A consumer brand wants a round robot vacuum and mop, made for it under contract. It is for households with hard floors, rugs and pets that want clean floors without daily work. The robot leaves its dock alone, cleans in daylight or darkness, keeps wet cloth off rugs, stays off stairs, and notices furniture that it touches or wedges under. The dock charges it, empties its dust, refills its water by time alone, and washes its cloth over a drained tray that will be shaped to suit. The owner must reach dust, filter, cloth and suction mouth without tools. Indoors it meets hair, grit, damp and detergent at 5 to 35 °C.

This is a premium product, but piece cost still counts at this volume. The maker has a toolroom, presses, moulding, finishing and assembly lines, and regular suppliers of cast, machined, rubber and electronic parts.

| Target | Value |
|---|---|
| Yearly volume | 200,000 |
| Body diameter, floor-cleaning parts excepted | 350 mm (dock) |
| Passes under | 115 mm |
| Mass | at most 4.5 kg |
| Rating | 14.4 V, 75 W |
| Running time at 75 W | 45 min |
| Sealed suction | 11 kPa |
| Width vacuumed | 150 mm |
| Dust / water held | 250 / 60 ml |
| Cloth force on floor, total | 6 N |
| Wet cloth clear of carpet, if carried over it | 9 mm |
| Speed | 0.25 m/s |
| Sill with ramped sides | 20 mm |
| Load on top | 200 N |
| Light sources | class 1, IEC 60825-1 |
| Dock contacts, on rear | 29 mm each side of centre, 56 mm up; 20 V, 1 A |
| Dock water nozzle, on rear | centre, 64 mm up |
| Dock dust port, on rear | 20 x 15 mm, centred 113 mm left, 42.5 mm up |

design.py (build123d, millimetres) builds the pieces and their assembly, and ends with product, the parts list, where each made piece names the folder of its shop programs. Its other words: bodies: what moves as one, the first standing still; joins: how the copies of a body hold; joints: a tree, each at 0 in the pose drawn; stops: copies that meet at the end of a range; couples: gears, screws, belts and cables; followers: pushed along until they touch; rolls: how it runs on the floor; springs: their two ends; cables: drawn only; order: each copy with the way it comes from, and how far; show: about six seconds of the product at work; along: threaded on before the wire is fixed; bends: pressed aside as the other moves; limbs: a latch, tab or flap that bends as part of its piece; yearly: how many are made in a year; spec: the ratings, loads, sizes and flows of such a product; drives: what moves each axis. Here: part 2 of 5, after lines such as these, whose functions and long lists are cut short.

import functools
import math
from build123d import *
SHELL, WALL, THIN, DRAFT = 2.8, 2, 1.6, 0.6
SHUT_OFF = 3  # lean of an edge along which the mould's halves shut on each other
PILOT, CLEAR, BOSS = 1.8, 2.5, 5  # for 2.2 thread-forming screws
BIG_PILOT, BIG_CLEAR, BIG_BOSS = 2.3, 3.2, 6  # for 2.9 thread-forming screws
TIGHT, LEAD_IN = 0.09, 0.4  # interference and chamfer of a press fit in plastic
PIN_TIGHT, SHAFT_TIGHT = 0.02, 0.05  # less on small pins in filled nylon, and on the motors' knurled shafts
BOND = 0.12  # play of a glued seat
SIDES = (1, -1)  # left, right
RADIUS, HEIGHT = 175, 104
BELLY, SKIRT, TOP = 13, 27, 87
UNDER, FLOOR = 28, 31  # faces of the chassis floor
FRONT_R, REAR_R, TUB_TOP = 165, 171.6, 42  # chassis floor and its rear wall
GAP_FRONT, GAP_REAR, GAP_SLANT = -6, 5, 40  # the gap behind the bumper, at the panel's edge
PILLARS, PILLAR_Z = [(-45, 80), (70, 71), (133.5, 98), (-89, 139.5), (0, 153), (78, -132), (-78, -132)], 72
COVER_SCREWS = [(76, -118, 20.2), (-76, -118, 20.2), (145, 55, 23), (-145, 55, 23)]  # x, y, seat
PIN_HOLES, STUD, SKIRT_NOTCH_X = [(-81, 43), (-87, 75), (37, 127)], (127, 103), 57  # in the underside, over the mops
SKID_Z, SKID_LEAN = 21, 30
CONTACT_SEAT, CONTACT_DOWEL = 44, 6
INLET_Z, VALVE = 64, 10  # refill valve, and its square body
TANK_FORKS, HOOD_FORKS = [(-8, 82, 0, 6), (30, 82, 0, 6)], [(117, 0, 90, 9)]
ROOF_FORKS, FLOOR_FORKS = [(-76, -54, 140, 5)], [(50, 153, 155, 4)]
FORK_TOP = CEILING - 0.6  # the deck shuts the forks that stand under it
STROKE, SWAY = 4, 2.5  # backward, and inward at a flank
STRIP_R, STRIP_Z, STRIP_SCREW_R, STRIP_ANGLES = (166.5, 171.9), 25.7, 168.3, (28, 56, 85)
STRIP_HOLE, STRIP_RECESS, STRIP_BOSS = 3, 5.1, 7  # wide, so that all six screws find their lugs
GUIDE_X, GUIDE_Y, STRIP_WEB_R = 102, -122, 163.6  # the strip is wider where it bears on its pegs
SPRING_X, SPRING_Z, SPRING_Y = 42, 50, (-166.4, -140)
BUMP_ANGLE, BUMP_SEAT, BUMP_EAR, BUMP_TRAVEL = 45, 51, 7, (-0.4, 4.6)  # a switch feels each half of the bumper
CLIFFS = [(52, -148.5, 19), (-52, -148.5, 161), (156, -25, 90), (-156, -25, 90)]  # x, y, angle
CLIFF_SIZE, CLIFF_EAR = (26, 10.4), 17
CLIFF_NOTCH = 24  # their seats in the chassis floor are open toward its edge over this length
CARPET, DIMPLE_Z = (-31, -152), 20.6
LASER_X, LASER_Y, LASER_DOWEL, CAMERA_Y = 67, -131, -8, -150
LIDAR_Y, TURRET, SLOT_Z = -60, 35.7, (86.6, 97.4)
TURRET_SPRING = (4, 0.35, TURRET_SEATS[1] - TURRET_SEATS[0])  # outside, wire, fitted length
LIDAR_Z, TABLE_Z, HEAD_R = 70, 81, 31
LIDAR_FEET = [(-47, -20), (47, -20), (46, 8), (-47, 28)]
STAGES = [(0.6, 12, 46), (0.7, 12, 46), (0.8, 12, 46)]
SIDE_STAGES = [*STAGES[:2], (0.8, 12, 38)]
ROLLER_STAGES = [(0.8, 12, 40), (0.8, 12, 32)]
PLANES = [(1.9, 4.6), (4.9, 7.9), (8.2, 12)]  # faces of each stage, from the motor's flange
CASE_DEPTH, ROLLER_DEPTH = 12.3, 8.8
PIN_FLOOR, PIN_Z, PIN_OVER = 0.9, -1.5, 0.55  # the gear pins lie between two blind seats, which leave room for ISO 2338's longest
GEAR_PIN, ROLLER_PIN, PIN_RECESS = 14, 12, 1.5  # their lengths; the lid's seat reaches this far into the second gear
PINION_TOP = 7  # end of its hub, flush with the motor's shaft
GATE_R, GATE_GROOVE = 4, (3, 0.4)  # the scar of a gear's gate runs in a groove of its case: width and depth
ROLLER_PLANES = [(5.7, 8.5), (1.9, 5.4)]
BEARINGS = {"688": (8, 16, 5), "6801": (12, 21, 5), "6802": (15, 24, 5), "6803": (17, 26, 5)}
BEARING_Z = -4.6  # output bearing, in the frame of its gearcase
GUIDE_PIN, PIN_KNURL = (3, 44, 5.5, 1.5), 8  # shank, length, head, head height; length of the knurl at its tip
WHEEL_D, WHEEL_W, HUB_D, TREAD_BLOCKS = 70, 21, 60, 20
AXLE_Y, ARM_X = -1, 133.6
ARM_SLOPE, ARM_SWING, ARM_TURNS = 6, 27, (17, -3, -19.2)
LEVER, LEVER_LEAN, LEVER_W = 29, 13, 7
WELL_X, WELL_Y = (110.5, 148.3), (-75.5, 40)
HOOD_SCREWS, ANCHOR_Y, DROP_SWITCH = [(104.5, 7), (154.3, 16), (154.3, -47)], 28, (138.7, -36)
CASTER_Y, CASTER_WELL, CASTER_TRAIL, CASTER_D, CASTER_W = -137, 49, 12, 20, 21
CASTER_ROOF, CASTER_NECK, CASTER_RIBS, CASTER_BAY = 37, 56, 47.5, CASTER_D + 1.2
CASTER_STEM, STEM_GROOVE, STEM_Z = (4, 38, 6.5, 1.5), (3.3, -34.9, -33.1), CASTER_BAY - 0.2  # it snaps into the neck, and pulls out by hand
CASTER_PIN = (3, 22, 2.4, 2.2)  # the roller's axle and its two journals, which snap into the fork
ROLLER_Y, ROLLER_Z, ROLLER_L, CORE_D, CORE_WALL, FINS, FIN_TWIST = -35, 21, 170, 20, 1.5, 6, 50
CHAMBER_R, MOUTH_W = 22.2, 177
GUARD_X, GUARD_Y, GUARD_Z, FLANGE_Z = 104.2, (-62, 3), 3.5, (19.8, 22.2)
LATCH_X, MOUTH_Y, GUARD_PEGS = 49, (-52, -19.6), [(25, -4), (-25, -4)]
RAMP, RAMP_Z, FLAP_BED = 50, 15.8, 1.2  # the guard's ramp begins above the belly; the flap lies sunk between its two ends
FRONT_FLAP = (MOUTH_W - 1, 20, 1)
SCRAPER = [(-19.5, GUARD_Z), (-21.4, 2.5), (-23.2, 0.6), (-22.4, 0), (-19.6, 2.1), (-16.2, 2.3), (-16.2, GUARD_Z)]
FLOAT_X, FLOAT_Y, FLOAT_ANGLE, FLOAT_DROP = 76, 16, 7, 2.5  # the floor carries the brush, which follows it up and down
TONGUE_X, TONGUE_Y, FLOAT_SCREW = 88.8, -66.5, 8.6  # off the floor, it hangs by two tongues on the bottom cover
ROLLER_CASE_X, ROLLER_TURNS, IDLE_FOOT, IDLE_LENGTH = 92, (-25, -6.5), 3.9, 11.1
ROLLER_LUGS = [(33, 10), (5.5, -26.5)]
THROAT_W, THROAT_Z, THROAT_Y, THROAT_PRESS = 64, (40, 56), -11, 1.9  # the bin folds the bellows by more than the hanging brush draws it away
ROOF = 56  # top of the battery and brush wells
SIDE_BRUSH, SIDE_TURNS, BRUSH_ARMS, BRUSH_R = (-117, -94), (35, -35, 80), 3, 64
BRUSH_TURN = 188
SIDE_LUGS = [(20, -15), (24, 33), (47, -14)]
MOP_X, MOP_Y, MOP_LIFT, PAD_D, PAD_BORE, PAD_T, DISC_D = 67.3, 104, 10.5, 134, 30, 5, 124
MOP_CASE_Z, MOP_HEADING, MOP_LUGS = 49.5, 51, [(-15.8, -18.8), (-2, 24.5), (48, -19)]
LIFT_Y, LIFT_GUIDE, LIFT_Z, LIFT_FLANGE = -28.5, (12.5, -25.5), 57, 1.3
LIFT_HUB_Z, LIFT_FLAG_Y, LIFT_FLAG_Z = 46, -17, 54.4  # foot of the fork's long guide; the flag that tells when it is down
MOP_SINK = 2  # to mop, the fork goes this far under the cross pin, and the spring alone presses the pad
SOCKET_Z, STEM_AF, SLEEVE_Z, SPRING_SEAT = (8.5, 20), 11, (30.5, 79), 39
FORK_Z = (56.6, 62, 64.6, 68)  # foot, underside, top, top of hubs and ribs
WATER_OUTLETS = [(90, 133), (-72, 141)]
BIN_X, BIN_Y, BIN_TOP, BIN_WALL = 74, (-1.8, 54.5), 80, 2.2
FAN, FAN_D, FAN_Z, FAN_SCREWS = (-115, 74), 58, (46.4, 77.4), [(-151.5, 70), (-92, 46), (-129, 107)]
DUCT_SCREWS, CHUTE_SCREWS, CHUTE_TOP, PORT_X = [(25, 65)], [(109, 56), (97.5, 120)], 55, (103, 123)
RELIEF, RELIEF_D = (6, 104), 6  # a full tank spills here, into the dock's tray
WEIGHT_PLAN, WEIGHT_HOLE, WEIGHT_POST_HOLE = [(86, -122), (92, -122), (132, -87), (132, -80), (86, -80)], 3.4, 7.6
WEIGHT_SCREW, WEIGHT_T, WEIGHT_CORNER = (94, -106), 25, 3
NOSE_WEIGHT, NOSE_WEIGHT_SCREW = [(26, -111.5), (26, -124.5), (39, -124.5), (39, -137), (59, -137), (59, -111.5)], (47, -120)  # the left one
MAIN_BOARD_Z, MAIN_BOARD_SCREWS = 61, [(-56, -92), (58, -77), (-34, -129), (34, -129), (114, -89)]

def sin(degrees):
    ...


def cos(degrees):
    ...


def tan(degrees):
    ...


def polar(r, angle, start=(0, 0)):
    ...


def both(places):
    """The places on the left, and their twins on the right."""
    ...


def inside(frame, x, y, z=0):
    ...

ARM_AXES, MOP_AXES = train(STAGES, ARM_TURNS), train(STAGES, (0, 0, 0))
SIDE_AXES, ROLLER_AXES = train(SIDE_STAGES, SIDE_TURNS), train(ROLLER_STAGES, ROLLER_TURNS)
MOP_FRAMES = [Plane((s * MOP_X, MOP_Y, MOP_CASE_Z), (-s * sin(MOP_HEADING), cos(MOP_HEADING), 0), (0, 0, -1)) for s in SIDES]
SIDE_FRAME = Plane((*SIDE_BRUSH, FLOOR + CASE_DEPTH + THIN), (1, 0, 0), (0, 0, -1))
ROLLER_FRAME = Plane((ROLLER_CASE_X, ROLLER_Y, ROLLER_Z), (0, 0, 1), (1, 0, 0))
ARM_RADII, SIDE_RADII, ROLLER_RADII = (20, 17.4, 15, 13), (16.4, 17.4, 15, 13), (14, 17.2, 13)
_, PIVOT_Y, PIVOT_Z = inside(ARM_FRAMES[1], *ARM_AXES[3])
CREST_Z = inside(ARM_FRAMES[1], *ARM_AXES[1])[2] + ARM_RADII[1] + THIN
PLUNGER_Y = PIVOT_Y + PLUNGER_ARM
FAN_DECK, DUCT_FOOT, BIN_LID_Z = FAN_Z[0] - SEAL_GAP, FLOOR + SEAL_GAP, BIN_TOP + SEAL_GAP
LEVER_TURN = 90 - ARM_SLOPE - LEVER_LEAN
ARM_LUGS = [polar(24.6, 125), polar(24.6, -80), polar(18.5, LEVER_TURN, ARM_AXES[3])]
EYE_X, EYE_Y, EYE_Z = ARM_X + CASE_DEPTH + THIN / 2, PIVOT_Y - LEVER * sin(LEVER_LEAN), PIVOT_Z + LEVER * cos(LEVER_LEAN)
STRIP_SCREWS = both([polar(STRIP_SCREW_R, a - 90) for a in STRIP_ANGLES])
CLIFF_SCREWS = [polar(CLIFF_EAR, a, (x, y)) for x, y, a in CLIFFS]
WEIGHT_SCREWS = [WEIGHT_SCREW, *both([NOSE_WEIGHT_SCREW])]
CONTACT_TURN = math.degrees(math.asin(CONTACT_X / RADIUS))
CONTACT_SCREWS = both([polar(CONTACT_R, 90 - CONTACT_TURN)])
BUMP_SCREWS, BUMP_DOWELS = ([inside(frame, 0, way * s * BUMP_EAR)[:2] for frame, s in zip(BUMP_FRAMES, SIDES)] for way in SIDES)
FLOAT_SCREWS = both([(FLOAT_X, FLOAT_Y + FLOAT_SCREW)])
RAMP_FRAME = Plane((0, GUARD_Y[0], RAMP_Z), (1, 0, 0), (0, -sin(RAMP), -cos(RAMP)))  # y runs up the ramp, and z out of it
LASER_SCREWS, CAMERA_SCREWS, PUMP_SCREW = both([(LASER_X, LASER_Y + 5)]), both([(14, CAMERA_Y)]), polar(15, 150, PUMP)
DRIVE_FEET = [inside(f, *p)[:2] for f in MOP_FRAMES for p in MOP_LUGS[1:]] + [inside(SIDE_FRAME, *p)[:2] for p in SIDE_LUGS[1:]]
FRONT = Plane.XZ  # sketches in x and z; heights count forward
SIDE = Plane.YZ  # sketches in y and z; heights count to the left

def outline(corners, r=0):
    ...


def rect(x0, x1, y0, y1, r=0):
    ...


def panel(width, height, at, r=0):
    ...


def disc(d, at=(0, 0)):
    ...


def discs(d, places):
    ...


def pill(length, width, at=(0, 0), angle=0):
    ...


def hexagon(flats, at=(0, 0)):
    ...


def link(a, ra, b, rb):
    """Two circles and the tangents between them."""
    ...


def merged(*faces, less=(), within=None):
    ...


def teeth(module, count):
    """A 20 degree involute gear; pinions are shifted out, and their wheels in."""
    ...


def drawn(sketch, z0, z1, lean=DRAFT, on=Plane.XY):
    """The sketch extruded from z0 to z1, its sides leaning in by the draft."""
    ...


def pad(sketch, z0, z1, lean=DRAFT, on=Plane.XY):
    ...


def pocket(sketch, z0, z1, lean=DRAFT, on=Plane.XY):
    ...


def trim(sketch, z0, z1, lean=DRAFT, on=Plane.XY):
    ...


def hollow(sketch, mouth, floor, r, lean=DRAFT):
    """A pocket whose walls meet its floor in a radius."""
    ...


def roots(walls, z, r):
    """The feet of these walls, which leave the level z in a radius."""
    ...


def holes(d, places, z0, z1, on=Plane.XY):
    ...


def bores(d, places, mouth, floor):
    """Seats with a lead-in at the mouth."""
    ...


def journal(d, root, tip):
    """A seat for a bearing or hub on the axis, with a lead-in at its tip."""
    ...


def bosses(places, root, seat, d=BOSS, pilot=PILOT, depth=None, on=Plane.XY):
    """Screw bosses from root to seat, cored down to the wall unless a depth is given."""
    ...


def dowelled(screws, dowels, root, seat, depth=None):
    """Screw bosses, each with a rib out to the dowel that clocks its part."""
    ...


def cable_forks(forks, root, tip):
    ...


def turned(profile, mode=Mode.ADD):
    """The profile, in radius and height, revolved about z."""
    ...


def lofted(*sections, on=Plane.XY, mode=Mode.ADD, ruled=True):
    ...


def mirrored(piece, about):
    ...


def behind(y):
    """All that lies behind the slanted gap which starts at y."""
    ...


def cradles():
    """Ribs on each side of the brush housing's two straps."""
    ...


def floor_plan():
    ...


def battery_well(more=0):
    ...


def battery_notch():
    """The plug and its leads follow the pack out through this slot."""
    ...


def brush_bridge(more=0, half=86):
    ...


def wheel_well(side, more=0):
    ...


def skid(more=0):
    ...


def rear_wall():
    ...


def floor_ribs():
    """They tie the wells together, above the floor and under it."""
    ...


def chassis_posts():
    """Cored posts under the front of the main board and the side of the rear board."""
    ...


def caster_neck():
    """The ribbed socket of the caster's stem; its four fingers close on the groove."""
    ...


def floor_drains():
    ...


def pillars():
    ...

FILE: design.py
def wells():
    """The outsides of the wells for battery, brush, caster and wheels."""
    caster = merged(disc(CASTER_WELL + 2 * WALL, (0, CASTER_Y)), rect(-10, 10, -114, -109))
    return [
        *drawn(battery_well(WALL), FLOOR, ROOF),
        *drawn(brush_bridge(WALL), FLOOR, ROOF, SHUT_OFF),
        *drawn(caster, FLOOR, CASTER_ROOF + WALL),
        *drawn([wheel_well(s, WALL) for s in SIDES], FLOOR, PIVOT_Z),
    ]


def floor_fillets():
    """Where wells, pillars and ribs meet the floor; they stop at its edges and openings, and at the parts that stand close."""
    above, below = floor_ribs()
    edges = [rect(s * (WELL_X[0] - 5), s * RADIUS, WELL_Y[0] - 5, PIVOT_Y - 4) for s in SIDES]
    tongues = [rect(s * (TONGUE_X - 4), s * (TONGUE_X + 4), TONGUE_Y - 1, -60) for s in SIDES]
    sensors = [panel(CLIFF_SIZE[1] + 6, CLIFF_SIZE[0] + 2, at) for at in CLIFFS[2:]]
    fan = panel(20, 10, (FAN[0], WELL_Y[1] + 4))
    side_drive = rect(-72, -64, -110, -97)
    with BuildPart() as part:
        roots(wells() + pillars()[:2] + pillars()[5:], FLOOR, WALL / 2)
        roots(drawn(above, FLOOR, TUB_TOP - 2), FLOOR, WALL / 4)
        pocket([*edges, *tongues, *sensors, fan, side_drive], FLOOR, FLOOR + WALL, 0)
        roots(drawn(battery_well(WALL), UNDER, 21), UNDER, WALL / 2)
        roots(drawn(below, UNDER, 21), UNDER, WALL / 4)
        pocket([rect(s * (WELL_X[0] - 1), s * WELL_X[1], -50, 50) for s in SIDES], UNDER, UNDER - WALL, 0)
    return part.part


def make_chassis():
    lidar_feet = [(x, y + LIDAR_Y) for x, y in LIDAR_FEET]
    pushed = [(x, y + STROKE / 2) for x, y in STRIP_SCREWS]
    skid_room = merged(skid(1.2), within=disc(2 * (REAR_R - 2.4)))
    with BuildPart() as part:
        pad(floor_plan(), UNDER, FLOOR, 0)
        pad(rear_wall(), UNDER, SKIRT, 0)
        pad(merged(disc(2 * REAR_R), within=behind(GAP_REAR + 4)), FLOOR, TUB_TOP)
        hollow(disc(2 * (REAR_R - 2.1)), TUB_TOP, FLOOR, WALL / 2)
        pocket(rect(PORT_X[0] - 2.4, PORT_X[1] + 2.4, 100, RADIUS), FLOOR, TUB_TOP, -DRAFT)
        pad(merged(disc(2 * REAR_R - 0.3), less=[disc(2 * REAR_R - 4.1)], within=rect(-VALVE, VALVE, 0, RADIUS)), TUB_TOP, INLET_Z + VALVE / 2)  # carries the refill valve
        pocket(panel(VALVE + 0.2, 10, (0, REAR_R)), INLET_Z - VALVE / 2, INLET_Z + VALVE, -DRAFT)
        pad(skid(THIN), UNDER, SKID_Z, SKID_LEAN)
        pocket(skid_room, FLOOR, SKID_Z + WALL, SKID_LEAN)
        pocket(skid_room, FLOOR, FLOOR + WALL / 2, 0)
        pocket(panel(14, 5.6, (0, 162.6), 0.8), SKID_Z, SKID_Z + 0.6, 20)
        pad(disc(4.6, STUD), UNDER, UNDER - 1, 10)
        holes(1.6, [*PIN_HOLES, STUD], UNDER - 1, UNDER + 1.2)
        # Wells for battery, brush, caster and wheels
        add(wells())
        pad([rect(s * (WELL_X[0] - WALL), s * WELL_X[0], PIVOT_Y - 14, PIVOT_Y + 14) for s in SIDES], UNDER, PIVOT_Z - 16.6)
        pad(floor_ribs()[0], FLOOR, TUB_TOP - 2)
        pad([*floor_ribs()[1], battery_well(WALL)], UNDER, 21)
        add(floor_fillets())
        hollow(battery_well(), UNDER, ROOF - WALL, WALL / 2)
        hollow(brush_bridge(0, 96), FLOOR, ROOF - WALL, WALL / 2, SHUT_OFF)
        pocket(battery_well(), UNDER, BELLY, -DRAFT)
        hollow(disc(CASTER_WELL, (0, CASTER_Y)), UNDER, CASTER_ROOF, WALL / 2)
        pocket([rect(s * WELL_X[0], s * WELL_X[1], PIVOT_Y - 12.5, WELL_Y[1], 1) for s in SIDES], UNDER, FLOOR, 0)
        pocket([wheel_well(s) for s in SIDES], FLOOR, PIVOT_Z, -DRAFT)
        pocket([rect(s * 106, s * 132, WELL_Y[0] + 0.3, WELL_Y[0] - 4) for s in SIDES], FLOOR, PIVOT_Z, -DRAFT)
        pocket([rect(-105.5, 105.5, -62, -7.8), rect(78, 105.5, -10, -1), rect(88, 96, -2, 0.6), rect(-40, 40, -10, 0)], UNDER, FLOOR, 0)
        pocket([rect(s * 96, s * (WELL_X[0] - WALL), PIVOT_Y - 9, PIVOT_Y + 9) for s in SIDES], UNDER, FLOOR, 0)
        pocket([rect(s * (TONGUE_X - 2.6), s * (TONGUE_X + 2.6), TONGUE_Y - 0.8, -60) for s in SIDES], UNDER, FLOOR, 0)
        pocket([rect(-40, 40, -39, 0), rect(50, 90, -45, 0)], FLOOR, ROOF, -DRAFT)
        holes(28.9, [(PIVOT_Y, PIVOT_Z)], -WELL_X[0] - 1, -WELL_X[0] + 4, SIDE)
        holes(28.9, [(PIVOT_Y, PIVOT_Z)], WELL_X[0] + 1, WELL_X[0] - 4, SIDE)
        for s in SIDES:
            holes(8.4, [(PIVOT_Y, PIVOT_Z)], s * (WELL_X[1] - 1), s * (WELL_X[1] + 3), SIDE)
        # Pivots and stops of the brush housing, pegs of the bumper
        pad(cradles(), UNDER, ROLLER_Z)
        holes(4.8, [(FLOAT_Y, ROLLER_Z)], -100, 100, SIDE)
        bosses(FLOAT_SCREWS, UNDER, ROLLER_Z, depth=8.5)
        pad(panel(1.4, 10, (-60, ROLLER_Y + 2)), ROOF - WALL, ROLLER_Z + (FLOAT_Y - ROLLER_Y) * sin(FLOAT_ANGLE) + CHAMBER_R + 1.8)
        pad([panel(4, 4, at, 0.9) for at in both([(GUIDE_X, GUIDE_Y)])], UNDER, STRIP_Z, 0)
        pad([rect(s * (SPRING_X - 5), s * (SPRING_X + 5), SPRING_Y[1], SPRING_Y[1] + 1.8) for s in SIDES], FLOOR, SPRING_Z - 4.5)
        pad([rect(s * (SPRING_X - 5), s * (SPRING_X + 5), SPRING_Y[1], SPRING_Y[1] + 1.5) for s in SIDES], SPRING_Z - 4.5, SPRING_Z + 5, 0)
        pad([panel(1.4, 5, (s * SPRING_X + k * 4.4, SPRING_Y[1] - 1.2)) for s in SIDES for k in SIDES], FLOOR, SPRING_Z + 5)
        pad([panel(8, 4, (s * SPRING_X, SPRING_Y[1] - 1.5)) for s in SIDES], FLOOR, SPRING_Z - 3.5, 0)
        # Pillars for the top housing
        add(pillars())
        pad(disc(10.5, PILLARS[4]), UNDER, 22, -DRAFT)
        pocket(discs(6.2, PILLARS), PILLAR_Z - WALL, 20, -DRAFT)
        holes(BIG_CLEAR, PILLARS, PILLAR_Z - WALL, PILLAR_Z)
        # Bosses
        pad(discs(6.6, chassis_posts()), MAIN_BOARD_Z, FLOOR, -DRAFT)
        pocket(discs(3.4, chassis_posts()), MAIN_BOARD_Z - 7, UNDER, -DRAFT)
        holes(PILOT, chassis_posts(), MAIN_BOARD_Z - 7, MAIN_BOARD_Z)
        bosses(MAIN_BOARD_SCREWS[:2], ROOF, MAIN_BOARD_Z, depth=5.6)
        bosses(lidar_feet, ROOF, LIDAR_Z, depth=12)
        bosses(CAMERA_SCREWS, CASTER_ROOF + WALL, CASTER_ROOF + 8)
        bosses([PUMP_SCREW, *DUCT_SCREWS, *CHUTE_SCREWS], FLOOR, FLOOR + 6)
        dowelled(LASER_SCREWS, [(x, y + LASER_DOWEL) for x, y in LASER_SCREWS], FLOOR, FLOOR + 6)
        dowelled(BUMP_SCREWS[:1], BUMP_DOWELS[:1], FLOOR, BUMP_SEAT)
        dowelled(CONTACT_SCREWS, [polar(CONTACT_DOWEL, -s * CONTACT_TURN, at) for at, s in zip(CONTACT_SCREWS, SIDES)], FLOOR, CONTACT_SEAT)
        cable_forks(ROOF_FORKS, ROOF, ROOF + 14)
        cable_forks(FLOOR_FORKS, FLOOR, FLOOR + 18)
        bosses(both(HOOD_SCREWS), FLOOR, PIVOT_Z, BIG_BOSS, BIG_PILOT)
        bosses(FAN_SCREWS, FLOOR, FAN_DECK, BIG_BOSS, BIG_PILOT, 13)
        pad(discs(BOSS, CLIFF_SCREWS), UNDER, UNDER - 2, 0)
        holes(PILOT, CLIFF_SCREWS, UNDER - 2, FLOOR)
        pad(discs(BIG_BOSS, WEIGHT_SCREWS), UNDER - 5.4, UNDER, -DRAFT)
        holes(BIG_PILOT, WEIGHT_SCREWS, UNDER - 5.4, FLOOR)
        for x, y, seat in COVER_SCREWS:
            pad(disc(BIG_BOSS, (x, y)), seat + 10.8, seat + 1.8, 0)
            holes(BIG_PILOT, [(x, y)], seat, seat + 10)
        caster_neck()
        pad(discs(2.8, WATER_OUTLETS), FLOOR, FLOOR + 6, 2)  # nipples for hose of 2 mm bore
        pad(disc(13, CARPET), FLOOR, FLOOR + 3.4, 0)
        pad(merged(tank_plan(1.2), less=[tank_plan(-0.2)]), FLOOR, FLOOR + 3, 0)  # locates the tank
        # Holes through the floor
        holes(1.2, WATER_OUTLETS, UNDER, FLOOR + 6)
        holes(2, WATER_OUTLETS, UNDER, FLOOR - 1)
        bores(10 + BOND, [CARPET], FLOOR + 3.4, UNDER)
        holes(30.6, both([(MOP_X, MOP_Y)]), UNDER, FLOOR)
        holes(14, [SIDE_BRUSH], UNDER, FLOOR)
        holes(RELIEF_D + 0.6, [RELIEF], UNDER, FLOOR)
        holes(13, [inside(frame, 0, LIFT_Y) for frame in MOP_FRAMES], FLOOR, FLOOR - 1.4)  # room for the lift motors' tags
        holes(CLEAR, DRIVE_FEET, UNDER, FLOOR)
        pocket([pill(CLIFF_SIZE[0] + 0.4, CLIFF_SIZE[1] + 0.4, (x, y), a) for x, y, a in CLIFFS], UNDER, FLOOR, 0)
        pocket([rect(x, math.copysign(RADIUS, x), y - CLIFF_NOTCH / 2, y + CLIFF_NOTCH / 2) for x, y, _ in CLIFFS[2:]], UNDER, FLOOR, 0)
        pocket(floor_drains(), UNDER, FLOOR, 0)
        pocket([pill(STRIP_BOSS + STROKE + 2 * SWAY, STRIP_BOSS + 2 * SWAY + 0.4, at, 90) for at in pushed], UNDER, FLOOR, 0)
        pocket(battery_notch(), UNDER, ROOF, -SHUT_OFF)
        pocket(battery_notch(), UNDER, 20, -DRAFT)
    return part.part


def make_counterweight():
    with BuildPart() as part:
        pad(outline(WEIGHT_PLAN, WEIGHT_CORNER), 0, WEIGHT_T, 0)
        holes(WEIGHT_HOLE, [WEIGHT_SCREW], 0, WEIGHT_T)
        holes(WEIGHT_POST_HOLE, MAIN_BOARD_SCREWS[-1:], 0, WEIGHT_T)
    return part.part


def make_nose_weight():
    """The right one is the same piece, turned over."""
    with BuildPart() as part:
        pad(outline(NOSE_WEIGHT, WEIGHT_CORNER), 0, WEIGHT_T, 0)
        holes(WEIGHT_HOLE, [NOSE_WEIGHT_SCREW], 0, WEIGHT_T)
    return part.part


# Gearing


def make_motor_pinion():
    with BuildPart() as part:
        pad(teeth(*STAGES[0][:2]), PLANES[0][0] - 0.1, PLANES[0][1] + 0.1, 0)
        pad(disc(5.4), PLANES[0][1], PINION_TOP, 0)
        bores(2 - SHAFT_TIGHT, [(0, 0)], PLANES[0][0] - 0.1, CASE_DEPTH)
    return part.part


def stepped_gear(wheel, pinion, low, step, high, recess=0):
    with BuildPart() as part:
        pad(teeth(*wheel), low, step, 0)
        pad(teeth(*pinion), step, high, 0)
        bores(2.15, [(0, 0)], low, high)
        if recess:
            holes(4.6, [(0, 0)], high, high - recess)
    return part.part


def make_first_gear():
    return stepped_gear(STAGES[0][::2], STAGES[1][:2], *PLANES[0], PLANES[1][1] + 0.1)


def make_second_gear():
    return stepped_gear(STAGES[1][::2], STAGES[2][:2], *PLANES[1], PLANES[2][1], PIN_RECESS)


def output_wheel(module, count, hub):
    low, high = PLANES[2]
    pad(teeth(module, count), low, high, 0)
    pocket(merged(disc(module * (count - 9)), less=[disc(hub)]), low, low + 1.4, 5)


def case_plan(axes, radii, more=0):
    return merged(*(link(a, ra + more, b, rb + more) for a, ra, b, rb in zip(axes, radii, axes[1:], radii[1:])))


def with_ears(axes, radii, lugs):
    """The gearcase's outline, with an ear at each screw."""
    ears = [link(lug, 3, min(axes, key=lambda axis: math.dist(axis, lug)), 6) for lug in lugs]
    return merged(case_plan(axes, radii, THIN), *ears)


def motor_screws(axes, pitch):
    (x0, y0), (x1, y1) = axes[-2:]
    heading = math.degrees(math.atan2(y1 - y0, x1 - x0))
    return [polar(pitch / 2, heading + 90 * s, axes[-1]) for s in SIDES]


def gear_tray(axes, radii, lugs, depth=CASE_DEPTH):
    """The motor's flange and the wall of a gearcase."""
    pad(with_ears(axes, radii, lugs), 0, THIN, 0)
    pad(case_plan(axes, radii, THIN - 0.1), THIN, depth, 1)
    hollow(case_plan(axes, radii, (depth - THIN) * tan(1)), depth, THIN, THIN / 2, 1)
    holes(CLEAR, lugs, 0, THIN)


def pin_seat(axis, face):
    pad(disc(4.6, axis), PIN_Z - PIN_FLOOR, face - 0.15, 0)
    bores(2 - PIN_TIGHT, [axis], face - 0.15, PIN_Z)


def gate_groove(axis, face, way):
    width, depth = GATE_GROOVE
    pocket(merged(disc(2 * GATE_R + width, axis), less=[disc(2 * GATE_R - width, axis)]), face, face + way * depth, 30)


def pin_seats(axes):
    """Motor holes, and the seats of the two gear pins, which set the gears' heights."""
    pin_seat(axes[1], PLANES[1][0])
    pin_seat(axes[2], PLANES[0][0])
    gate_groove(axes[2], THIN, -1)
    holes(6.6, axes[3:], 0, THIN)
    holes(2.8, motor_screws(axes, 17), 0, THIN)


def bearing_seat(size, d):
    _, outside, width = BEARINGS[size]
    hub = drawn(disc(d), 0, BEARING_Z, 0)
    add(hub)
    roots(hub, 0, THIN / 4)
    bores(outside - TIGHT, [(0, 0)], BEARING_Z, BEARING_Z + width)
    holes(outside - 3, [(0, 0)], 0, THIN)


def spigot(axes, radii, depth, wheel):
    """Locates a lid in the wall of its case; it stops short of the wheel that runs next to the lid."""
    with BuildPart() as part:
        pad(case_plan(axes, radii, (depth - THIN) * tan(1) - 0.08), depth, depth - 1.3, 10)
        pocket(case_plan(axes, radii, -1.3), depth, depth - 1.3, 0)
        holes(2 * radii[wheel] + 7, [axes[wheel]], depth, depth - 1.3)
    return part.part


def gear_lid(axes, radii, lugs, depth=CASE_DEPTH, wheel=0):
    pad(with_ears(axes, radii, lugs), depth, depth + THIN, 0)
    add(spigot(axes, radii, depth, wheel))
    pad(discs(4.6, lugs), THIN, depth, -DRAFT)
    pocket(discs(PILOT, lugs), THIN, depth, DRAFT)


def pin_sockets(axes):
    for axis, face in ((axes[1], PLANES[2][1] - PIN_RECESS + 0.15), (axes[2], PLANES[1][1] + 0.25)):
        pad(disc(4.2, axis), CASE_DEPTH, face, 0)
        bores(2.1, [axis], face, PIN_Z + GEAR_PIN + PIN_OVER)


# Wheel modules, in the frame of the right arm


@functools.cache
def make_right_arm_case():
    pivot = ARM_AXES[3]
    with BuildPart() as part:
        gear_tray(ARM_AXES, ARM_RADII, ARM_LUGS)
        # The sleeve round the motor is the arm's inner trunnion
        pad(disc(30.6, pivot), THIN, WELL_X[0] + 0.2 - ARM_X)
        pad(disc(28.5, pivot), WELL_X[0] + 0.2 - ARM_X, WELL_X[0] - WALL - ARM_X, 0)
        hollow(disc(25.3, pivot), WELL_X[0] - WALL - ARM_X, 0, THIN / 2)
        pin_seats(ARM_AXES)
        bearing_seat("688", 20)
    return part.part


def make_left_arm_case():
    return mirrored(make_right_arm_case(), Plane.XZ)


@functools.cache
def make_right_arm_cover():
    pivot = ARM_AXES[3]
    eye, outer = polar(LEVER, LEVER_TURN, pivot), CASE_DEPTH + THIN
    with BuildPart() as part:
        gear_lid(ARM_AXES, ARM_RADII, ARM_LUGS)
        pad(link(pivot, LEVER_W / 2, eye, LEVER_W / 2), CASE_DEPTH, outer, 0)
        pad(link(polar(17, LEVER_TURN, pivot), 2.2, polar(LEVER - 3.6, LEVER_TURN, pivot), 2.2), CASE_DEPTH, CASE_DEPTH - 1.6, 0)
        pad(disc(12, pivot), outer, WELL_X[1] - 0.2 - ARM_X, 0)
        pad(disc(8, pivot), outer, WELL_X[1] + WALL - ARM_X, 0)
        pocket(disc(4.6, pivot), CASE_DEPTH, WELL_X[1] + 0.6 - ARM_X, 0)
        pocket(disc(PILOT, ARM_LUGS[2]), THIN, CASE_DEPTH)
        pin_sockets(ARM_AXES)
        bores(6.25, [(0, 0)], CASE_DEPTH, outer)
        holes(2.4, [eye], 0, outer)
    return part.part


def make_left_arm_cover():
    return mirrored(make_right_arm_cover(), Plane.XZ)

def make_wheel_gear():
    bore, _, width = BEARINGS["688"]
    with BuildPart() as part:
        output_wheel(*STAGES[2][::2], 10.4)
        pad(disc(6), PLANES[2][1], CASE_DEPTH + THIN, 0)
        pad(disc(10), BEARING_Z + width, PLANES[2][0], -1)
        journal(bore + TIGHT, BEARING_Z + width, BEARING_Z)
        pad(hexagon(6.4), BEARING_Z, BEARING_Z - 10)
        pocket(disc(3.6), CASE_DEPTH + THIN, BEARING_Z)
        pocket(disc(BIG_PILOT), BEARING_Z - 10, BEARING_Z)
    return part.part


@functools.cache
def make_wheel_hub():
    back, front, seat = -0.6 - WHEEL_W, -0.6, BEARING_Z - 12
    with BuildPart() as part:
        pad(disc(HUB_D), front, back)
        hollow(disc(HUB_D - 2 * WALL), front, back + WALL, WALL / 2)
        pad(disc(10.6), BEARING_Z - 0.3, back + WALL, -DRAFT)
        pad([Rot(0, 0, 60 * k) * rect(4, HUB_D / 2 - 1.5, -0.7, 0.7) for k in range(6)], back + WALL, back + 10)
        pocket(hexagon(6.55), BEARING_Z, BEARING_Z - 10)
        pocket(disc(6.4), back, seat)
        holes(BIG_CLEAR, [(0, 0)], seat, BEARING_Z)
    return part.part


def make_tyre():
    back, front, pitch = -0.6 - WHEEL_W, -0.6, 360 / TREAD_BLOCKS
    middle = (back + front) / 2
    sipe = outline([(WHEEL_D / 2 - 0.5, 0), (WHEEL_D / 2 + 0.5, -0.7), (WHEEL_D / 2 + 0.5, 0.7)])
    with BuildPart() as part:
        pad(disc(WHEEL_D), middle, front)
        pad(disc(WHEEL_D), middle, back)
        chamfer([part.edges().group_by(Axis.Z)[k][0] for k in (0, -1)], 1)
        for start, end in ((pitch / 4, front), (-pitch / 4, back)):
            grooves = [Rot(0, 0, start + k * pitch) * outline([(WHEEL_D / 2 - 2.4, -1.3), (WHEEL_D / 2 + 1, -2), (WHEEL_D / 2 + 1, 2), (WHEEL_D / 2 - 2.4, 1.3)]) for k in range(TREAD_BLOCKS)]
            sipes = [Rot(0, 0, start + (k + share) * pitch) * sipe for k in range(TREAD_BLOCKS) for share in (0.35, 0.5, 0.65)]
            pocket(grooves, middle, end, -DRAFT)
            pocket(sipes, middle, end, 0)
        pocket(disc(HUB_D), front, back)
    return part.part


def lever_slot():
    """The slot's rear end stops the lever when the wheel has dropped."""
    lean = ARM_SWING - LEVER_LEAN
    return rect(EYE_X - 3.2, WELL_X[1] - 0.2, EYE_Y - 5, PIVOT_Y + (CREST_Z + WALL - PIVOT_Z) * tan(lean) + LEVER_W / 2 / cos(lean))


def anchor_barb(side, more=0):
    """Keeps the spring's loop on its post."""
    return rect(side * (EYE_X - 0.9 - more), side * (EYE_X + 0.9 + more), ANCHOR_Y - 0.9 - more, ANCHOR_Y + 0.7 + more)


def hood_openings(side):
    """The window in the roof through which the core forms the barb, and the notch in the front wall."""
    window = drawn(anchor_barb(side, 0.45), CREST_Z - WALL / 4, EYE_Z + 0.6, SHUT_OFF)
    return window + drawn(rect(side * 106, side * 132.2, WELL_Y[0] + 0.5, WELL_Y[0] - 4), PIVOT_Z, PIVOT_Z + 5, SHUT_OFF)


def hood_crown(more=0):
    return outline([(-36 - more, CREST_Z - 2), (34 + more, CREST_Z - 2), (12 + more / 2, 72 + more), (-14 - more / 2, 72 + more)])


@functools.cache
def make_left_wheel_hood():
    roof = CREST_Z + WALL
    with BuildPart() as crown:
        pad(hood_crown(WALL), WELL_X[0] - 3, 140, 0, SIDE)
        trim(rect(WELL_X[0] - WALL, 135.8, -50, 50), PIVOT_Z, 80)
    with BuildPart() as arch:
        pad(hood_crown(), WELL_X[0] - 3, 140, 0, SIDE)
        trim(rect(WELL_X[0], 134, -50, 50), PIVOT_Z, 80)
        fillet(arch.edges().filter_by_position(Axis.Z, CREST_Z, 80), WALL / 2)
    with BuildPart() as part:
        pad(wheel_well(1, WALL), PIVOT_Z, roof)
        add(crown.part)
        pad([link((x, y), 3.4, (min(max(x, WELL_X[0] - 1), WELL_X[1] + 1) + math.copysign(3, 130 - x), y), 3.4) for x, y in HOOD_SCREWS], PIVOT_Z, PIVOT_Z + WALL, 0)
        pad(rect(EYE_X - 1.5, EYE_X + 1.5, ANCHOR_Y - 5.5, ANCHOR_Y - 0.9), roof, EYE_Z + 2.2, 0)  # the spring's post
        pad(anchor_barb(1), EYE_Z + 0.6, EYE_Z + 2.2, 0)
        cable_forks(HOOD_FORKS, 72 + WALL, FORK_TOP)
        hollow(wheel_well(1), PIVOT_Z, CREST_Z, WALL / 4)
        add(arch.part, mode=Mode.SUBTRACT)
        pad(rect(EYE_X - 3.1, EYE_X - 1.6, ANCHOR_Y - 16, WELL_Y[1] + 0.6), CREST_Z, CREST_Z - 4)  # stiffens the roof under the post
        add(hood_openings(1), mode=Mode.SUBTRACT)
        holes(BIG_CLEAR, HOOD_SCREWS, PIVOT_Z, PIVOT_Z + WALL)
        holes(28.9, [(PIVOT_Y, PIVOT_Z)], WELL_X[0] + 1, WELL_X[0] - 4, SIDE)
        holes(8.4, [(PIVOT_Y, PIVOT_Z)], WELL_X[1] - 1, WELL_X[1] + 3, SIDE)
        pocket(lever_slot(), CREST_Z - WALL / 4, roof, 0)
        holes(3, [(DROP_SWITCH[0], PLUNGER_Y)], CREST_Z, roof)
        bosses([DROP_SWITCH], roof, roof + 6)
    return part.part


def make_right_wheel_hood():
    return mirrored(make_left_wheel_hood(), Plane.YZ)


def coil(outer, wire, length):
    with BuildPart() as part:
        pad(disc(outer), 0, length, 0)
        holes(outer - 2 * wire, [(0, 0)], 0, length)
    return part.part


WHEEL_SPRING = (7.6, 0.9, ANCHOR_Y - EYE_Y - 0.65)  # outside, wire, fitted length from loop to loop
MOP_SPRING = (9.6, 0.6, SPRING_SEAT - SOCKET_Z[1])
BUMPER_SPRING = (7, 0.5, SPRING_Y[1] - SPRING_Y[0])


def make_wheel_spring():
    return coil(*WHEEL_SPRING)


def make_mop_spring():
    return coil(*MOP_SPRING)


def make_turret_spring():
    return coil(*TURRET_SPRING)


def make_bumper_spring():
    return coil(*BUMPER_SPRING)


# Caster


def bowl(inset):
    r, centre = CASTER_WELL / 2 - 1.5 - inset, 28
    with BuildPart() as part:
        with BuildSketch(Plane.XZ):
            with BuildLine():
                arc = CenterArc((0, centre), r, -90, 90)
                Polyline(arc @ 1, (r + 0.1, CASTER_ROOF - 3 + inset), (0, CASTER_ROOF - 3 + inset), arc @ 0)
            make_face()
        revolve(axis=Axis.Z)
    return part.part


def roller_bay(more=0):
    return rect(-CASTER_W / 2 - 0.6 - more, CASTER_W / 2 + 0.6 + more, -3.8 - more, 30)


def axle_clip():
    """A keyhole whose slit lets the cheek spring open as the axle is pushed in."""
    y, z, d = CASTER_TRAIL, CASTER_D / 2, CASTER_PIN[2]
    throat = outline([(y + s * half, z + rise) for s in SIDES for half, rise in ((0.6, 7.5), (0.6, 0), (d / 2 - 0.3, -0.5), (d / 2 - 0.3, -1.6), (d / 2 + 0.8, -4.4))[::s]])
    return merged(disc(d + 0.05, (y, z)), throat)


def make_caster_fork():
    axle, roof = (CASTER_TRAIL, CASTER_D / 2), CASTER_BAY
    with BuildPart() as room:
        add(bowl(THIN))
        pocket(roller_bay(1.8), 0, roof + 1.8)
    with BuildPart() as part:
        pad(link(axle, 3.6, (CASTER_TRAIL - 3, 21), 9), -CASTER_W, CASTER_W, 0, SIDE)
        trim(panel(CASTER_W + 5.8, 60, (0, 0)), 30, 0, 1)
        add(bowl(0))
        add(room.part, mode=Mode.SUBTRACT)
        pocket(roller_bay(), 0, roof)
        pad(disc(7.4), CASTER_ROOF - 0.1, roof + 1, -DRAFT)
        pocket(disc(CASTER_STEM[0] + 0.45), roof, CASTER_ROOF, 0.5)
        pocket(axle_clip(), -20, 20, 0, SIDE)
    return part.part


def make_caster_roller():
    r, half = CASTER_D / 2, CASTER_W / 2
    with BuildPart() as part:
        with BuildSketch(Plane.XZ):
            with BuildLine():
                crown = ThreePointArc((r - 2.6, -half), (r, 0), (r - 2.6, half))
                Polyline(crown @ 1, (1.72, half), (1.6, 0), (1.72, -half), crown @ 0)
            make_face()
        revolve(axis=Axis.Z)
        for s in SIDES:
            turned([(3.2, s * half), (r - 4.2, s * half), (r - 4.5, s), (3.5, s)], Mode.SUBTRACT)  # cored
    return part.part


def headed_profile(d, length, head, height, point=0.5):
    return [(0, -length), (d / 2 - 0.6 * point, -length), (d / 2, point - length), (d / 2, 0), (head / 2, 0), (head / 2, height - 0.4), (head / 2 - 0.4, height), (0, height)]


def make_guide_pin():
    with BuildPart() as part:
        turned(headed_profile(*GUIDE_PIN))
    return part.part


def make_caster_stem():
    root, low, high = STEM_GROOVE
    with BuildPart() as part:
        turned(headed_profile(*CASTER_STEM, 1))
        turned([(root / 2, low), (root, low), (root, high), (root / 2, high)], Mode.SUBTRACT)
    return part.part


def caster_axle_profile():
    d, length, journal_d, journal_length = CASTER_PIN
    half = [(d / 2, length / 2 - 0.2), (journal_d / 2, length / 2), (journal_d / 2, length / 2 + journal_length), (0, length / 2 + journal_length)]
    return [(r, -z) for r, z in half[::-1]] + half


def make_caster_axle():
    with BuildPart() as part:
        turned(caster_axle_profile())
    return part.part


# Main brush


def chamber(more=0):
    return merged(disc(2 * (CHAMBER_R + more), (ROLLER_Y, ROLLER_Z)), within=rect(-80, 20, FLANGE_Z[0], 80))


def throat_hood(more):
    with BuildPart() as part:
        pad(outline([(-36 - more, 25), (0, 25), (0, THROAT_Z[1] + 2 + more), (-17 - more / 2, THROAT_Z[1] + 2 + more), (-36 - more, 43 + more / 2)]), -50, 50, 0, SIDE)
        trim(rect(-THROAT_W / 2 - 3 - more, THROAT_W / 2 + 3 + more, -35 - more, THROAT_Y - 1.6 + more), FLANGE_Z[0], 70)
        pad(rect(-THROAT_W / 2 - 3 - more, THROAT_W / 2 + 3 + more, -35 - more, THROAT_Y - 1.6 + more), FLANGE_Z[0], 25)
        if not more:  # the inside
            fillet(part.edges().filter_by_position(Axis.Z, 30, 70), WALL / 4)
    return part.part


def roller_lugs():
    return [inside(ROLLER_FRAME, *lug)[1:] for lug in ROLLER_LUGS]


def idle_seat(more=0):
    half = MOUTH_W / 2
    with BuildPart() as part:
        pad(disc(20.4 + 2 * more, (ROLLER_Y, ROLLER_Z)), 1 - half - more, -half - 14, 0, SIDE)
        trim(rect(-half - 9.3 - more, 0, -80, 20), FLANGE_Z[0], 60)
    return part.part


def straps():
    """The arms from the flange to the trunnions."""
    return [rect(s * FLOAT_X - 5.1, s * FLOAT_X + 5.1, 0, FLOAT_Y) for s in SIDES]


def roller_boss():
    return inside(ROLLER_FRAME, *ROLLER_AXES[1])[1:]


def make_brush_housing():
    low, high = FLANGE_Z
    half, motor = MOUTH_W / 2, inside(ROLLER_FRAME, *ROLLER_AXES[2])[1:]
    with BuildPart() as tube:
        pad(merged(chamber(1.8), rect(ROLLER_Y - CHAMBER_R - 3, ROLLER_Y + CHAMBER_R + 3, low, high)), -100, 100, 0, SIDE)
        fillet(tube.edges().filter_by(Axis.X).filter_by_position(Axis.Z, high - 0.1, high + 0.1).sort_by(Axis.Y)[1:-1], THIN / 2)
        trim(rect(-half - 2, 100, -80, 20), low, 60)
    with BuildPart() as room:
        pad(chamber(), -100, 100, 0, SIDE)
        trim(rect(-half, half + 1.4, -80, 20), low, 60)
        fillet(room.edges().filter_by(GeomType.LINE, reverse=True), WALL / 4)
    with BuildPart() as end_plate:  # carries the gearcase
        front, rear = roller_lugs()
        pad(outline([(ROLLER_Y - 20, low), (rear[0] + 3.6, low), (rear[0] + 3.2, rear[1] + 3.4), (-20, 41), (-37, 45), (front[0] + 3, front[1] + 3), (front[0] - 3, front[1] + 3)]), 85, 100, 0, SIDE)
        trim(rect(half + 1.4, 100, -80, 20), low, 60)
    with BuildPart() as part:
        pad(merged(rect(-94, 94, GUARD_Y[0] + 0.6, -40, 1), rect(-GUARD_X + 1, ROLLER_CASE_X, -49, -14, 1), rect(-GUARD_X + 1, GUARD_X - 1, -20, GUARD_Y[1] - 0.5, 7), less=[rect(ROLLER_CASE_X, 110, -51.6, -3.4)]), low, high, 0)
        add([tube.part, end_plate.part, throat_hood(1.8)])
        pocket(rect(ROLLER_CASE_X, 110, -80, 20), high, 60, 0)
        pocket(rect(ROLLER_CASE_X, 110, -51.6, -3.4), low, high, 0)
        pocket(rect(94, 110, -80, -50), low, high, 0)
        add(idle_seat(1.8))
        add([room.part, throat_hood(0), idle_seat()], mode=Mode.SUBTRACT)
        pocket(merged(disc(25.4, (ROLLER_Y, ROLLER_Z)), rect(ROLLER_Y - 12.7, ROLLER_Y + 12.7, 0, ROLLER_Z)), half, 100, 0, SIDE)
        holes(28.6, [motor], half, 100, SIDE)
        holes(5, [roller_boss()], half, 100, SIDE)
        holes(CLEAR, roller_lugs(), half + 1, 100, SIDE)
        pocket(throat_window(), -THROAT_Y - 1, -THROAT_Y + 3, 0, FRONT)
        pocket([rect(s * (LATCH_X - 13), s * (LATCH_X + 13), -10, -6.2) for s in SIDES], low, high, 0)
        holes(3.4, GUARD_PEGS, low, high)
        pocket(discs(5, GUARD_PEGS), low, low + 0.9, 45)
        pad([rect(s * (TONGUE_X - 2), s * (TONGUE_X + 2), TONGUE_Y, GUARD_Y[0] + 2) for s in SIDES], low, ROLLER_Z + 0.2, 0)
        pad(straps(), low, high, 0)
        for s in SIDES:
            pad(disc(4.4, (FLOAT_Y, ROLLER_Z)), s * FLOAT_X - 8, s * FLOAT_X + 8, 0, SIDE)
    return part.part


def float_trough():
    return drawn(rect(-5.4, 5.4, -7, 4), ROLLER_Z - 3, ROLLER_Z, 0)


def make_float_cap():
    """The lower half of a trunnion's bearings, about that trunnion."""
    foot, ear_z = ROLLER_Z - 4.6, ROLLER_Z - WALL
    with BuildPart() as part:
        pad(panel(15.2, 12, (0, 0)), ROLLER_Z, foot)
        add(float_trough(), mode=Mode.SUBTRACT)
        pad(link((0, FLOAT_SCREW - 1), 3.4, (0, FLOAT_SCREW), 3), ROLLER_Z, ear_z, 0)
        holes(4.8, [(0, ROLLER_Z)], -10, 10, SIDE)
        holes(CLEAR, [(0, FLOAT_SCREW)], ear_z, ROLLER_Z)
    return part.part


def throat_window(more=0):
    return rect(-THROAT_W / 2 - more, THROAT_W / 2 + more, THROAT_Z[0] - more, THROAT_Z[1] + more, 3 + more)


THROAT_RINGS = (THROAT_Y - 0.25, THROAT_Y + 5.3, BIN_Y[0] + THROAT_PRESS)  # root, fold and lip
THROAT_OUTSIDE, THROAT_INSIDE = (2, 6.1, 3.8), (0, 5, 2.6)  # beyond the window, at each ring


def throat_bellows(*widths):
    with BuildPart() as part:
        lofted(*zip(map(throat_window, widths), (-y for y in THROAT_RINGS)), on=FRONT)
    return part.part


def make_throat():
    """A soft bellows at its free length, glued to the brush housing; its lip presses on the bin, and stays round the window as the housing floats."""
    with BuildPart() as part:
        add(throat_bellows(*THROAT_OUTSIDE))
        add(throat_bellows(*THROAT_INSIDE), mode=Mode.SUBTRACT)
    return part.part


def latch_windows():
    """Each leaves its latch on a thin hinge."""
    return [merged(rect(s * (LATCH_X - 16), s * (LATCH_X + 16), -11.3, GUARD_Y[1] - 2.4, 1), less=[rect(s * (LATCH_X - 12), s * (LATCH_X + 12), -12, -7.6)]) for s in SIDES]


def hook_pins(top):
    """The mould's leaning pins under the barbs of the two hooks."""
    return drawn([rect(s * 92.3, s * 96, -57.4, -53.2) for s in SIDES], GUARD_Z, top, SHUT_OFF)


def latch_pins(top):
    """Likewise under the two barbs of each latch."""
    return drawn([rect(s * LATCH_X + k * 6.1, s * LATCH_X + k * 11.9, -8.9, -4.6) for s in SIDES for k in SIDES], GUARD_Z + 1.4, top, SHUT_OFF)


def mouth():
    return rect(0.5 - MOUTH_W / 2, MOUTH_W / 2 - 0.5, *MOUTH_Y, 1)


def make_brush_guard():
    low, high = FLANGE_Z
    y0, y1 = GUARD_Y
    plate = GUARD_Z + 1.4

    def ramp(inset):
        for half, depth in ((110, 0), (MOUTH_W / 2 - 0.2 + 1.5 * inset, FLAP_BED)):
            pocket(rect(-half, half, -30, 10), -inset - depth, 20, 0, RAMP_FRAME)

    def tray(inset):
        with BuildPart() as body:
            pad(rect(-GUARD_X + inset, GUARD_X - inset, y0 + inset, y1 - inset, 8 - inset), low, GUARD_Z + inset)
            fillet(body.edges().group_by(Axis.Z)[0], 2.2 - inset)
            ramp(inset)
        return body.part

    with BuildPart() as walls:  # back and ends of the chamber, with a saddle for each bearing
        idle, drive = -MOUTH_W / 2 - 1.4, MOUTH_W / 2 + 2.8
        frame = drawn(merged(rect(idle, drive, y0 + 0.8, -11.3), less=[rect(idle + 1.4, drive - 1.4, y0, -12.8)]), plate - 0.5, low)
        add(frame)
        roots(frame, plate, THIN / 4)
        holes(20.4, [(ROLLER_Y, ROLLER_Z)], -100, 0, SIDE)
        holes(25.4, [(ROLLER_Y, ROLLER_Z)], 0, 100, SIDE)
    with BuildPart() as windows:
        add(hook_pins(14))
        trim(rect(-94.4, 94.4, y0, y1), GUARD_Z, 14, 0)
    with BuildPart() as hooks:
        hook = [(95, GUARD_Z + 1), (94.4, GUARD_Z + 1), (94.2, high - 0.2), (93.4, high + 0.6), (93.4, high + 0.8), (95, high + 2.4)]  # lets go at a pull
        pad([outline([(s * x, z) for x, z in hook]) for s in SIDES], 53.4, 57.2, 0, FRONT)
        add(hook_pins(high + 2.4), mode=Mode.INTERSECT)
    with BuildPart() as barbs:
        pad(outline([(-8, plate), (-7.6, plate), (-7.4, high), (-5.6, high), (-5.6, high + 0.4), (-8, high + 2.4)]), -GUARD_X, GUARD_X, 0, SIDE)
        add(latch_pins(high + 2.4), mode=Mode.INTERSECT)
    with BuildPart() as part:
        add(tray(0))
        add(tray(1.4), mode=Mode.SUBTRACT)
        add(walls.part)
        pocket([rect(s * (LATCH_X - 13), s * (LATCH_X + 13), -11.3, -9) for s in SIDES], plate - 0.4, plate + WALL / 2, 0)
        pocket(mouth(), GUARD_Z, 10, SHUT_OFF)
        pocket(latch_windows(), GUARD_Z, plate + WALL / 2, 0)
        add(windows.part, mode=Mode.SUBTRACT)
        pocket([panel(8, 6, (x, -12.6)) for x in (-75, -21, 21, 75)], GUARD_Z, GUARD_Z + 0.5, 0)
        pocket([outline([(s * 28, -8.2), (s * 28, -3.8), (s * 24, -6)]) for s in SIDES], GUARD_Z, GUARD_Z + 0.3, 0)  # arrows beside the latches
        pocket([rect(s * (MOUTH_W / 2 + 0.3), s * (MOUTH_W / 2 + 0.9), y0, y1) for s in SIDES], GUARD_Z, GUARD_Z + 0.3, 0)  # seams of the two ends
        pad([rect(s * (LATCH_X - 12), s * (LATCH_X + 12), -9, -7.6) for s in SIDES], plate - 0.5, high + 2.4)
        pad([rect(s * 94.5, s * 95.8, -57.2, -53.4) for s in SIDES], GUARD_Z + 1, high + 2.4)
        add(hooks.part)
        ramp(0)
        pad(discs(3.5, GUARD_PEGS), plate, high + 2)  # these locate it, and enter before the latches touch
        pad(discs(3.1, GUARD_PEGS), high + 2, high + 4, 25)
        pad([rect(s * (LATCH_X - 6), s * (LATCH_X + 6), -8, -0.6, 0.8) for s in SIDES], plate, plate + 1.8, 0)  # finger tabs
        add(barbs.part)
    return part.part


def make_scraper():
    with BuildPart() as part:
        pad(outline(SCRAPER), -MOUTH_W / 2, MOUTH_W / 2, 0, SIDE)
    return part.part


def front_flap_corners():
    """Six tongues, which let crumbs pass; y = 0 is the edge at the top of the ramp."""
    (width, length, _), slit = FRONT_FLAP, 0.75
    slits = [(width * k / 6 + dx, y) for k in range(-2, 3) for dx, y in ((-slit, -length), (-slit, -3), (slit, -3), (slit, -length))]
    return [(width / 2, 0), (-width / 2, 0), (-width / 2, -length), *slits, (width / 2, -length)]


def make_front_flap():
    with BuildPart() as part:
        pad(outline(front_flap_corners(), 0.5), 0, FRONT_FLAP[2], 0)
    return part.part


def make_roller_tube():
    return coil(CORE_D, CORE_WALL, ROLLER_L)


def make_roller_sleeve():
    half = ROLLER_L / 2
    fin = outline([(CORE_D / 2 + 0.6, -1.1), (ROLLER_Z, -0.6), (ROLLER_Z, 0.6), (CORE_D / 2 + 0.6, 1.1)])
    with BuildPart() as blade:
        for s in SIDES:
            lofted(*((Rot(0, 0, FIN_TWIST * k / 4) * fin, half + s * half * k / 4) for k in range(5)), ruled=False)
    with BuildPart() as part:
        pad(disc(CORE_D + 3.2), 0, ROLLER_L, 0)
        with PolarLocations(0, FINS):
            add(blade.part)
        holes(CORE_D, [(0, 0)], 0, ROLLER_L)
    return part.part


def make_roller_plug():
    """Journal, and a tapered square on which the roller tilts out of its drive; z = 0 is the end of the tube."""
    with BuildPart() as part:
        pad(disc(CORE_D), 0, 1, 0)
        journal(CORE_D - 2 * CORE_WALL - BOND, 0, -8)
        pad(disc(10.4), 1, 1.4, 0)
        journal(8 + TIGHT, 1.4, 6.4)
        pad(panel(5.4, 5.4, (0, 0), 0.8), 6.4, 10.8, 4)
        pocket(disc(CORE_D - 6.4), -8, -0.8)
        pocket(disc(3), -0.8, 9.2)
    return part.part


def make_idle_cap():
    """Holds the roller's free bearing; x points to the floor."""
    _, outside, width = BEARINGS["688"]
    foot = ROLLER_Z - GUARD_Z - 1.4
    with BuildPart() as part:
        pad(merged(disc(20), *(rect(0, foot, s * 7.8, s * 9.8) for s in SIDES)), IDLE_FOOT, IDLE_LENGTH)
        pad(disc(20), IDLE_FOOT, 0)
        bores(outside - TIGHT, [(0, 0)], 0, width)
        pocket(disc(outside - 2.4), width, 9.8)
    return part.part


def make_roller_gearcase():
    with BuildPart() as part:
        gear_tray(ROLLER_AXES, ROLLER_RADII, ROLLER_LUGS, ROLLER_DEPTH)
        pin_seat(ROLLER_AXES[1], ROLLER_PLANES[1][0])
        holes(10.2, ROLLER_AXES[2:], 0, THIN)
        holes(2.8, motor_screws(ROLLER_AXES, 16), 0, THIN)
        bearing_seat("6801", 25)
    return part.part


def make_roller_gear_lid():
    with BuildPart() as part:
        gear_lid(ROLLER_AXES, ROLLER_RADII, ROLLER_LUGS, ROLLER_DEPTH, 1)
        gate_groove(ROLLER_AXES[1], ROLLER_DEPTH, 1)
        pad(disc(4.6, ROLLER_AXES[1]), ROLLER_DEPTH, ROLLER_PLANES[0][1] + 0.15, 0)
        pad(disc(4.6, ROLLER_AXES[1]), ROLLER_DEPTH + THIN, PIN_Z + ROLLER_PIN + PIN_OVER + PIN_FLOOR, 3)
        bores(2.1, ROLLER_AXES[1:2], ROLLER_PLANES[0][1] + 0.15, PIN_Z + ROLLER_PIN + PIN_OVER)
    return part.part


def make_roller_pinion():
    with BuildPart() as part:
        pad(teeth(*ROLLER_STAGES[0][:2]), ROLLER_PLANES[0][0] - 1.2, ROLLER_PLANES[0][1], 0)
        bores(2.3 - SHAFT_TIGHT, [(0, 0)], ROLLER_PLANES[0][0] - 1.2, ROLLER_DEPTH)
    return part.part


def make_roller_middle_gear():
    return stepped_gear(ROLLER_STAGES[1][:2], ROLLER_STAGES[0][::2], ROLLER_PLANES[1][0], *ROLLER_PLANES[0])


def make_roller_drive_gear():
    bore, _, width = BEARINGS["6801"]
    low, high = ROLLER_PLANES[1]
    with BuildPart() as part:
        pad(teeth(*ROLLER_STAGES[1][::2]), low, high, 0)
        pad(disc(bore + 1.8), BEARING_Z + width, low, 0)
        journal(bore + TIGHT, BEARING_Z + width, BEARING_Z)
        pocket(disc(9), BEARING_Z, -0.5)
        pocket(panel(5.6, 5.6, (0, 0), 0.5), -0.5, high - 1.2)
    return part.part


# Side brush


def make_side_gearcase():
    with BuildPart() as part:
        gear_tray(SIDE_AXES, SIDE_RADII, SIDE_LUGS)
        pad(disc(6), THIN, PLANES[0][1])
        pin_seats(SIDE_AXES)
        holes(3.2, [(0, 0)], 0, CASE_DEPTH)
        screw, dowel = (tuple(SIDE_FRAME.to_local_coords(Vector(places[1])))[:2] for places in (BUMP_SCREWS, BUMP_DOWELS))
        dowelled([screw], [dowel], 0, SIDE_FRAME.origin.Z - BUMP_SEAT)  # carries the right bump switch
    return part.part


def make_side_gear_lid():
    with BuildPart() as part:
        gear_lid(SIDE_AXES, SIDE_RADII, SIDE_LUGS)
        pin_sockets(SIDE_AXES)
        pad(disc(12.6), CASE_DEPTH + THIN, SIDE_FRAME.origin.Z - 21)  # plain bush of the output
        pocket(disc(8.4), CASE_DEPTH, SIDE_FRAME.origin.Z - 21, -DRAFT)
        holes(PILOT, SIDE_LUGS, CASE_DEPTH - 5, CASE_DEPTH + THIN)
    return part.part


def make_side_drive_gear():
    shoulder, tip = SIDE_FRAME.origin.Z - 15, SIDE_FRAME.origin.Z - 10
    with BuildPart() as part:
        output_wheel(*SIDE_STAGES[2][::2], 10)
        pad(disc(5.2), PLANES[2][0], PLANES[0][1] + 0.15)
        pad(disc(3), PLANES[0][1] + 0.15, 0.5, 0)
        pad(disc(10), PLANES[2][1], CASE_DEPTH - 0.15, 0)
        pad(disc(8.1), PLANES[2][1], shoulder)
        pad(Rot(0, 0, -BRUSH_TURN) * panel(5.2, 5.2, (0, 0), 0.6), shoulder, tip)
        pocket(disc(BIG_PILOT), tip, PLANES[2][0] + 1)
    return part.part


BRUSH_SOCKET, BRUSH_Z = 34, 9  # where the bristles leave the arms; height of the parting


def make_side_brush_hub():
    arms = [Rot(0, 0, 360 * k / BRUSH_ARMS) * merged(link((0, 0), 5, (BRUSH_SOCKET - 9, 0), 2.2), panel(10, 7, (BRUSH_SOCKET - 5, 0), 1.5), less=[disc(20)]) for k in range(BRUSH_ARMS)]
    with BuildPart() as part:
        turned([(0, 5.6), (9, 5.6), (13.6, 7.4), (14, BRUSH_Z), (13.4, 13), (11.8, 13), (11.6, 9.6), (5.2, 9.6), (4.8, 15), (0, 15)])
        pad(arms, BRUSH_Z, BRUSH_Z + 2.2, 0)
        pad(arms, BRUSH_Z, BRUSH_Z - 2, 0)
        turned([(5.2, 9.6), (11.6, 9.6), (11.8, 13), (5.2, 13)], Mode.SUBTRACT)
        pocket(panel(5.35, 5.35, (0, 0), 0.5), 15, 10)
        holes(6.4, [(0, 0)], 5, 8.2)
        holes(BIG_CLEAR, [(0, 0)], 8, 10)
        with PolarLocations(0, BRUSH_ARMS):
            add(make_bristle_tuft(), mode=Mode.SUBTRACT)
    return part.part


@functools.cache
def make_bristle_tuft():
    rows = [(BRUSH_SOCKET, 3, 1.8, BRUSH_Z), (43, 3.4, 1.6, 5.4), (53, 6.4, 1.2, 2), (BRUSH_R, 12, 0.8, 0.4)]  # radius, width, thickness, height
    with BuildPart() as part:
        lofted(*((panel(w, t, (0, z)), r) for r, w, t, z in rows), on=SIDE, ruled=False)
        pad(panel(3, 1.8, (0, BRUSH_Z)), BRUSH_SOCKET - 8, BRUSH_SOCKET, 0, SIDE)
    return part.part


# Mop drives. Cases and sleeve lie in the gearcase's frame, whose z points down


def down(z):
    return MOP_CASE_Z - z


def lift_screws():
    return [(s * 4.5, LIFT_Y) for s in SIDES]


def lift_pocket(more=0):
    return panel(12.8 + 2 * more, 10.8 + 2 * more, (0, LIFT_Y), 1 + more)


def make_mop_gearcase():
    _, outside, width = BEARINGS["6801"]
    flange, stop = down(LIFT_Z + LIFT_FLANGE), down(FORK_Z[0] - MOP_SINK)
    with BuildPart() as part:
        gear_tray(MOP_AXES, ARM_RADII, MOP_LUGS)
        pad(panel(14, 8, (0, LIFT_Y + 8)), 0, THIN, 0)
        pad(lift_pocket(THIN), THIN, flange)
        pocket(lift_pocket(), THIN, down(LIFT_Z))
        holes(5, [(0, LIFT_Y)], down(LIFT_Z), flange)
        holes(1.8, lift_screws(), down(LIFT_Z), flange)
        pin_seats(MOP_AXES)
        hub = drawn(disc(25), 0, stop, 0)
        add(hub)
        roots(hub, 0, THIN / 4)
        bores(outside - TIGHT, [(0, 0)], stop, BEARING_Z + width)
        holes(outside - 3, [(0, 0)], 0, THIN)
    return part.part


def make_mop_gear_lid():
    _, outside, width = BEARINGS["6802"]
    seat = down(LIFT_HUB_Z - MOP_SINK - 0.5)
    with BuildPart() as part:
        gear_lid(MOP_AXES, ARM_RADII, MOP_LUGS)
        pin_sockets(MOP_AXES)
        pad(link(LIFT_GUIDE, 3.6, (14, -14), 6), CASE_DEPTH, CASE_DEPTH + THIN, 0)
        pad(disc(6.4, LIFT_GUIDE), seat, CASE_DEPTH, -DRAFT)
        pad(disc(6.4, LIFT_GUIDE), CASE_DEPTH + THIN, CASE_DEPTH + 3.4)
        bores(GUIDE_PIN[0] - PIN_TIGHT, [LIFT_GUIDE], seat, CASE_DEPTH + 3.4)
        pad(discs(4.6, MOP_LUGS), down(FLOOR), CASE_DEPTH + THIN, -DRAFT)
        pocket(discs(PILOT, MOP_LUGS), down(FLOOR), CASE_DEPTH - 1)
        collar = drawn(disc(30), CASE_DEPTH + THIN, down(SKIRT))  # bearing seat and splash collar
        add(collar)
        roots(collar, CASE_DEPTH + THIN, THIN / 4)
        bores(outside - TIGHT, [(0, 0)], down(FLOOR), down(FLOOR + width))
        pocket(disc(outside + 2), down(FLOOR), down(SKIRT), -DRAFT)
        holes(outside - 3, [(0, 0)], CASE_DEPTH, down(FLOOR))
    return part.part
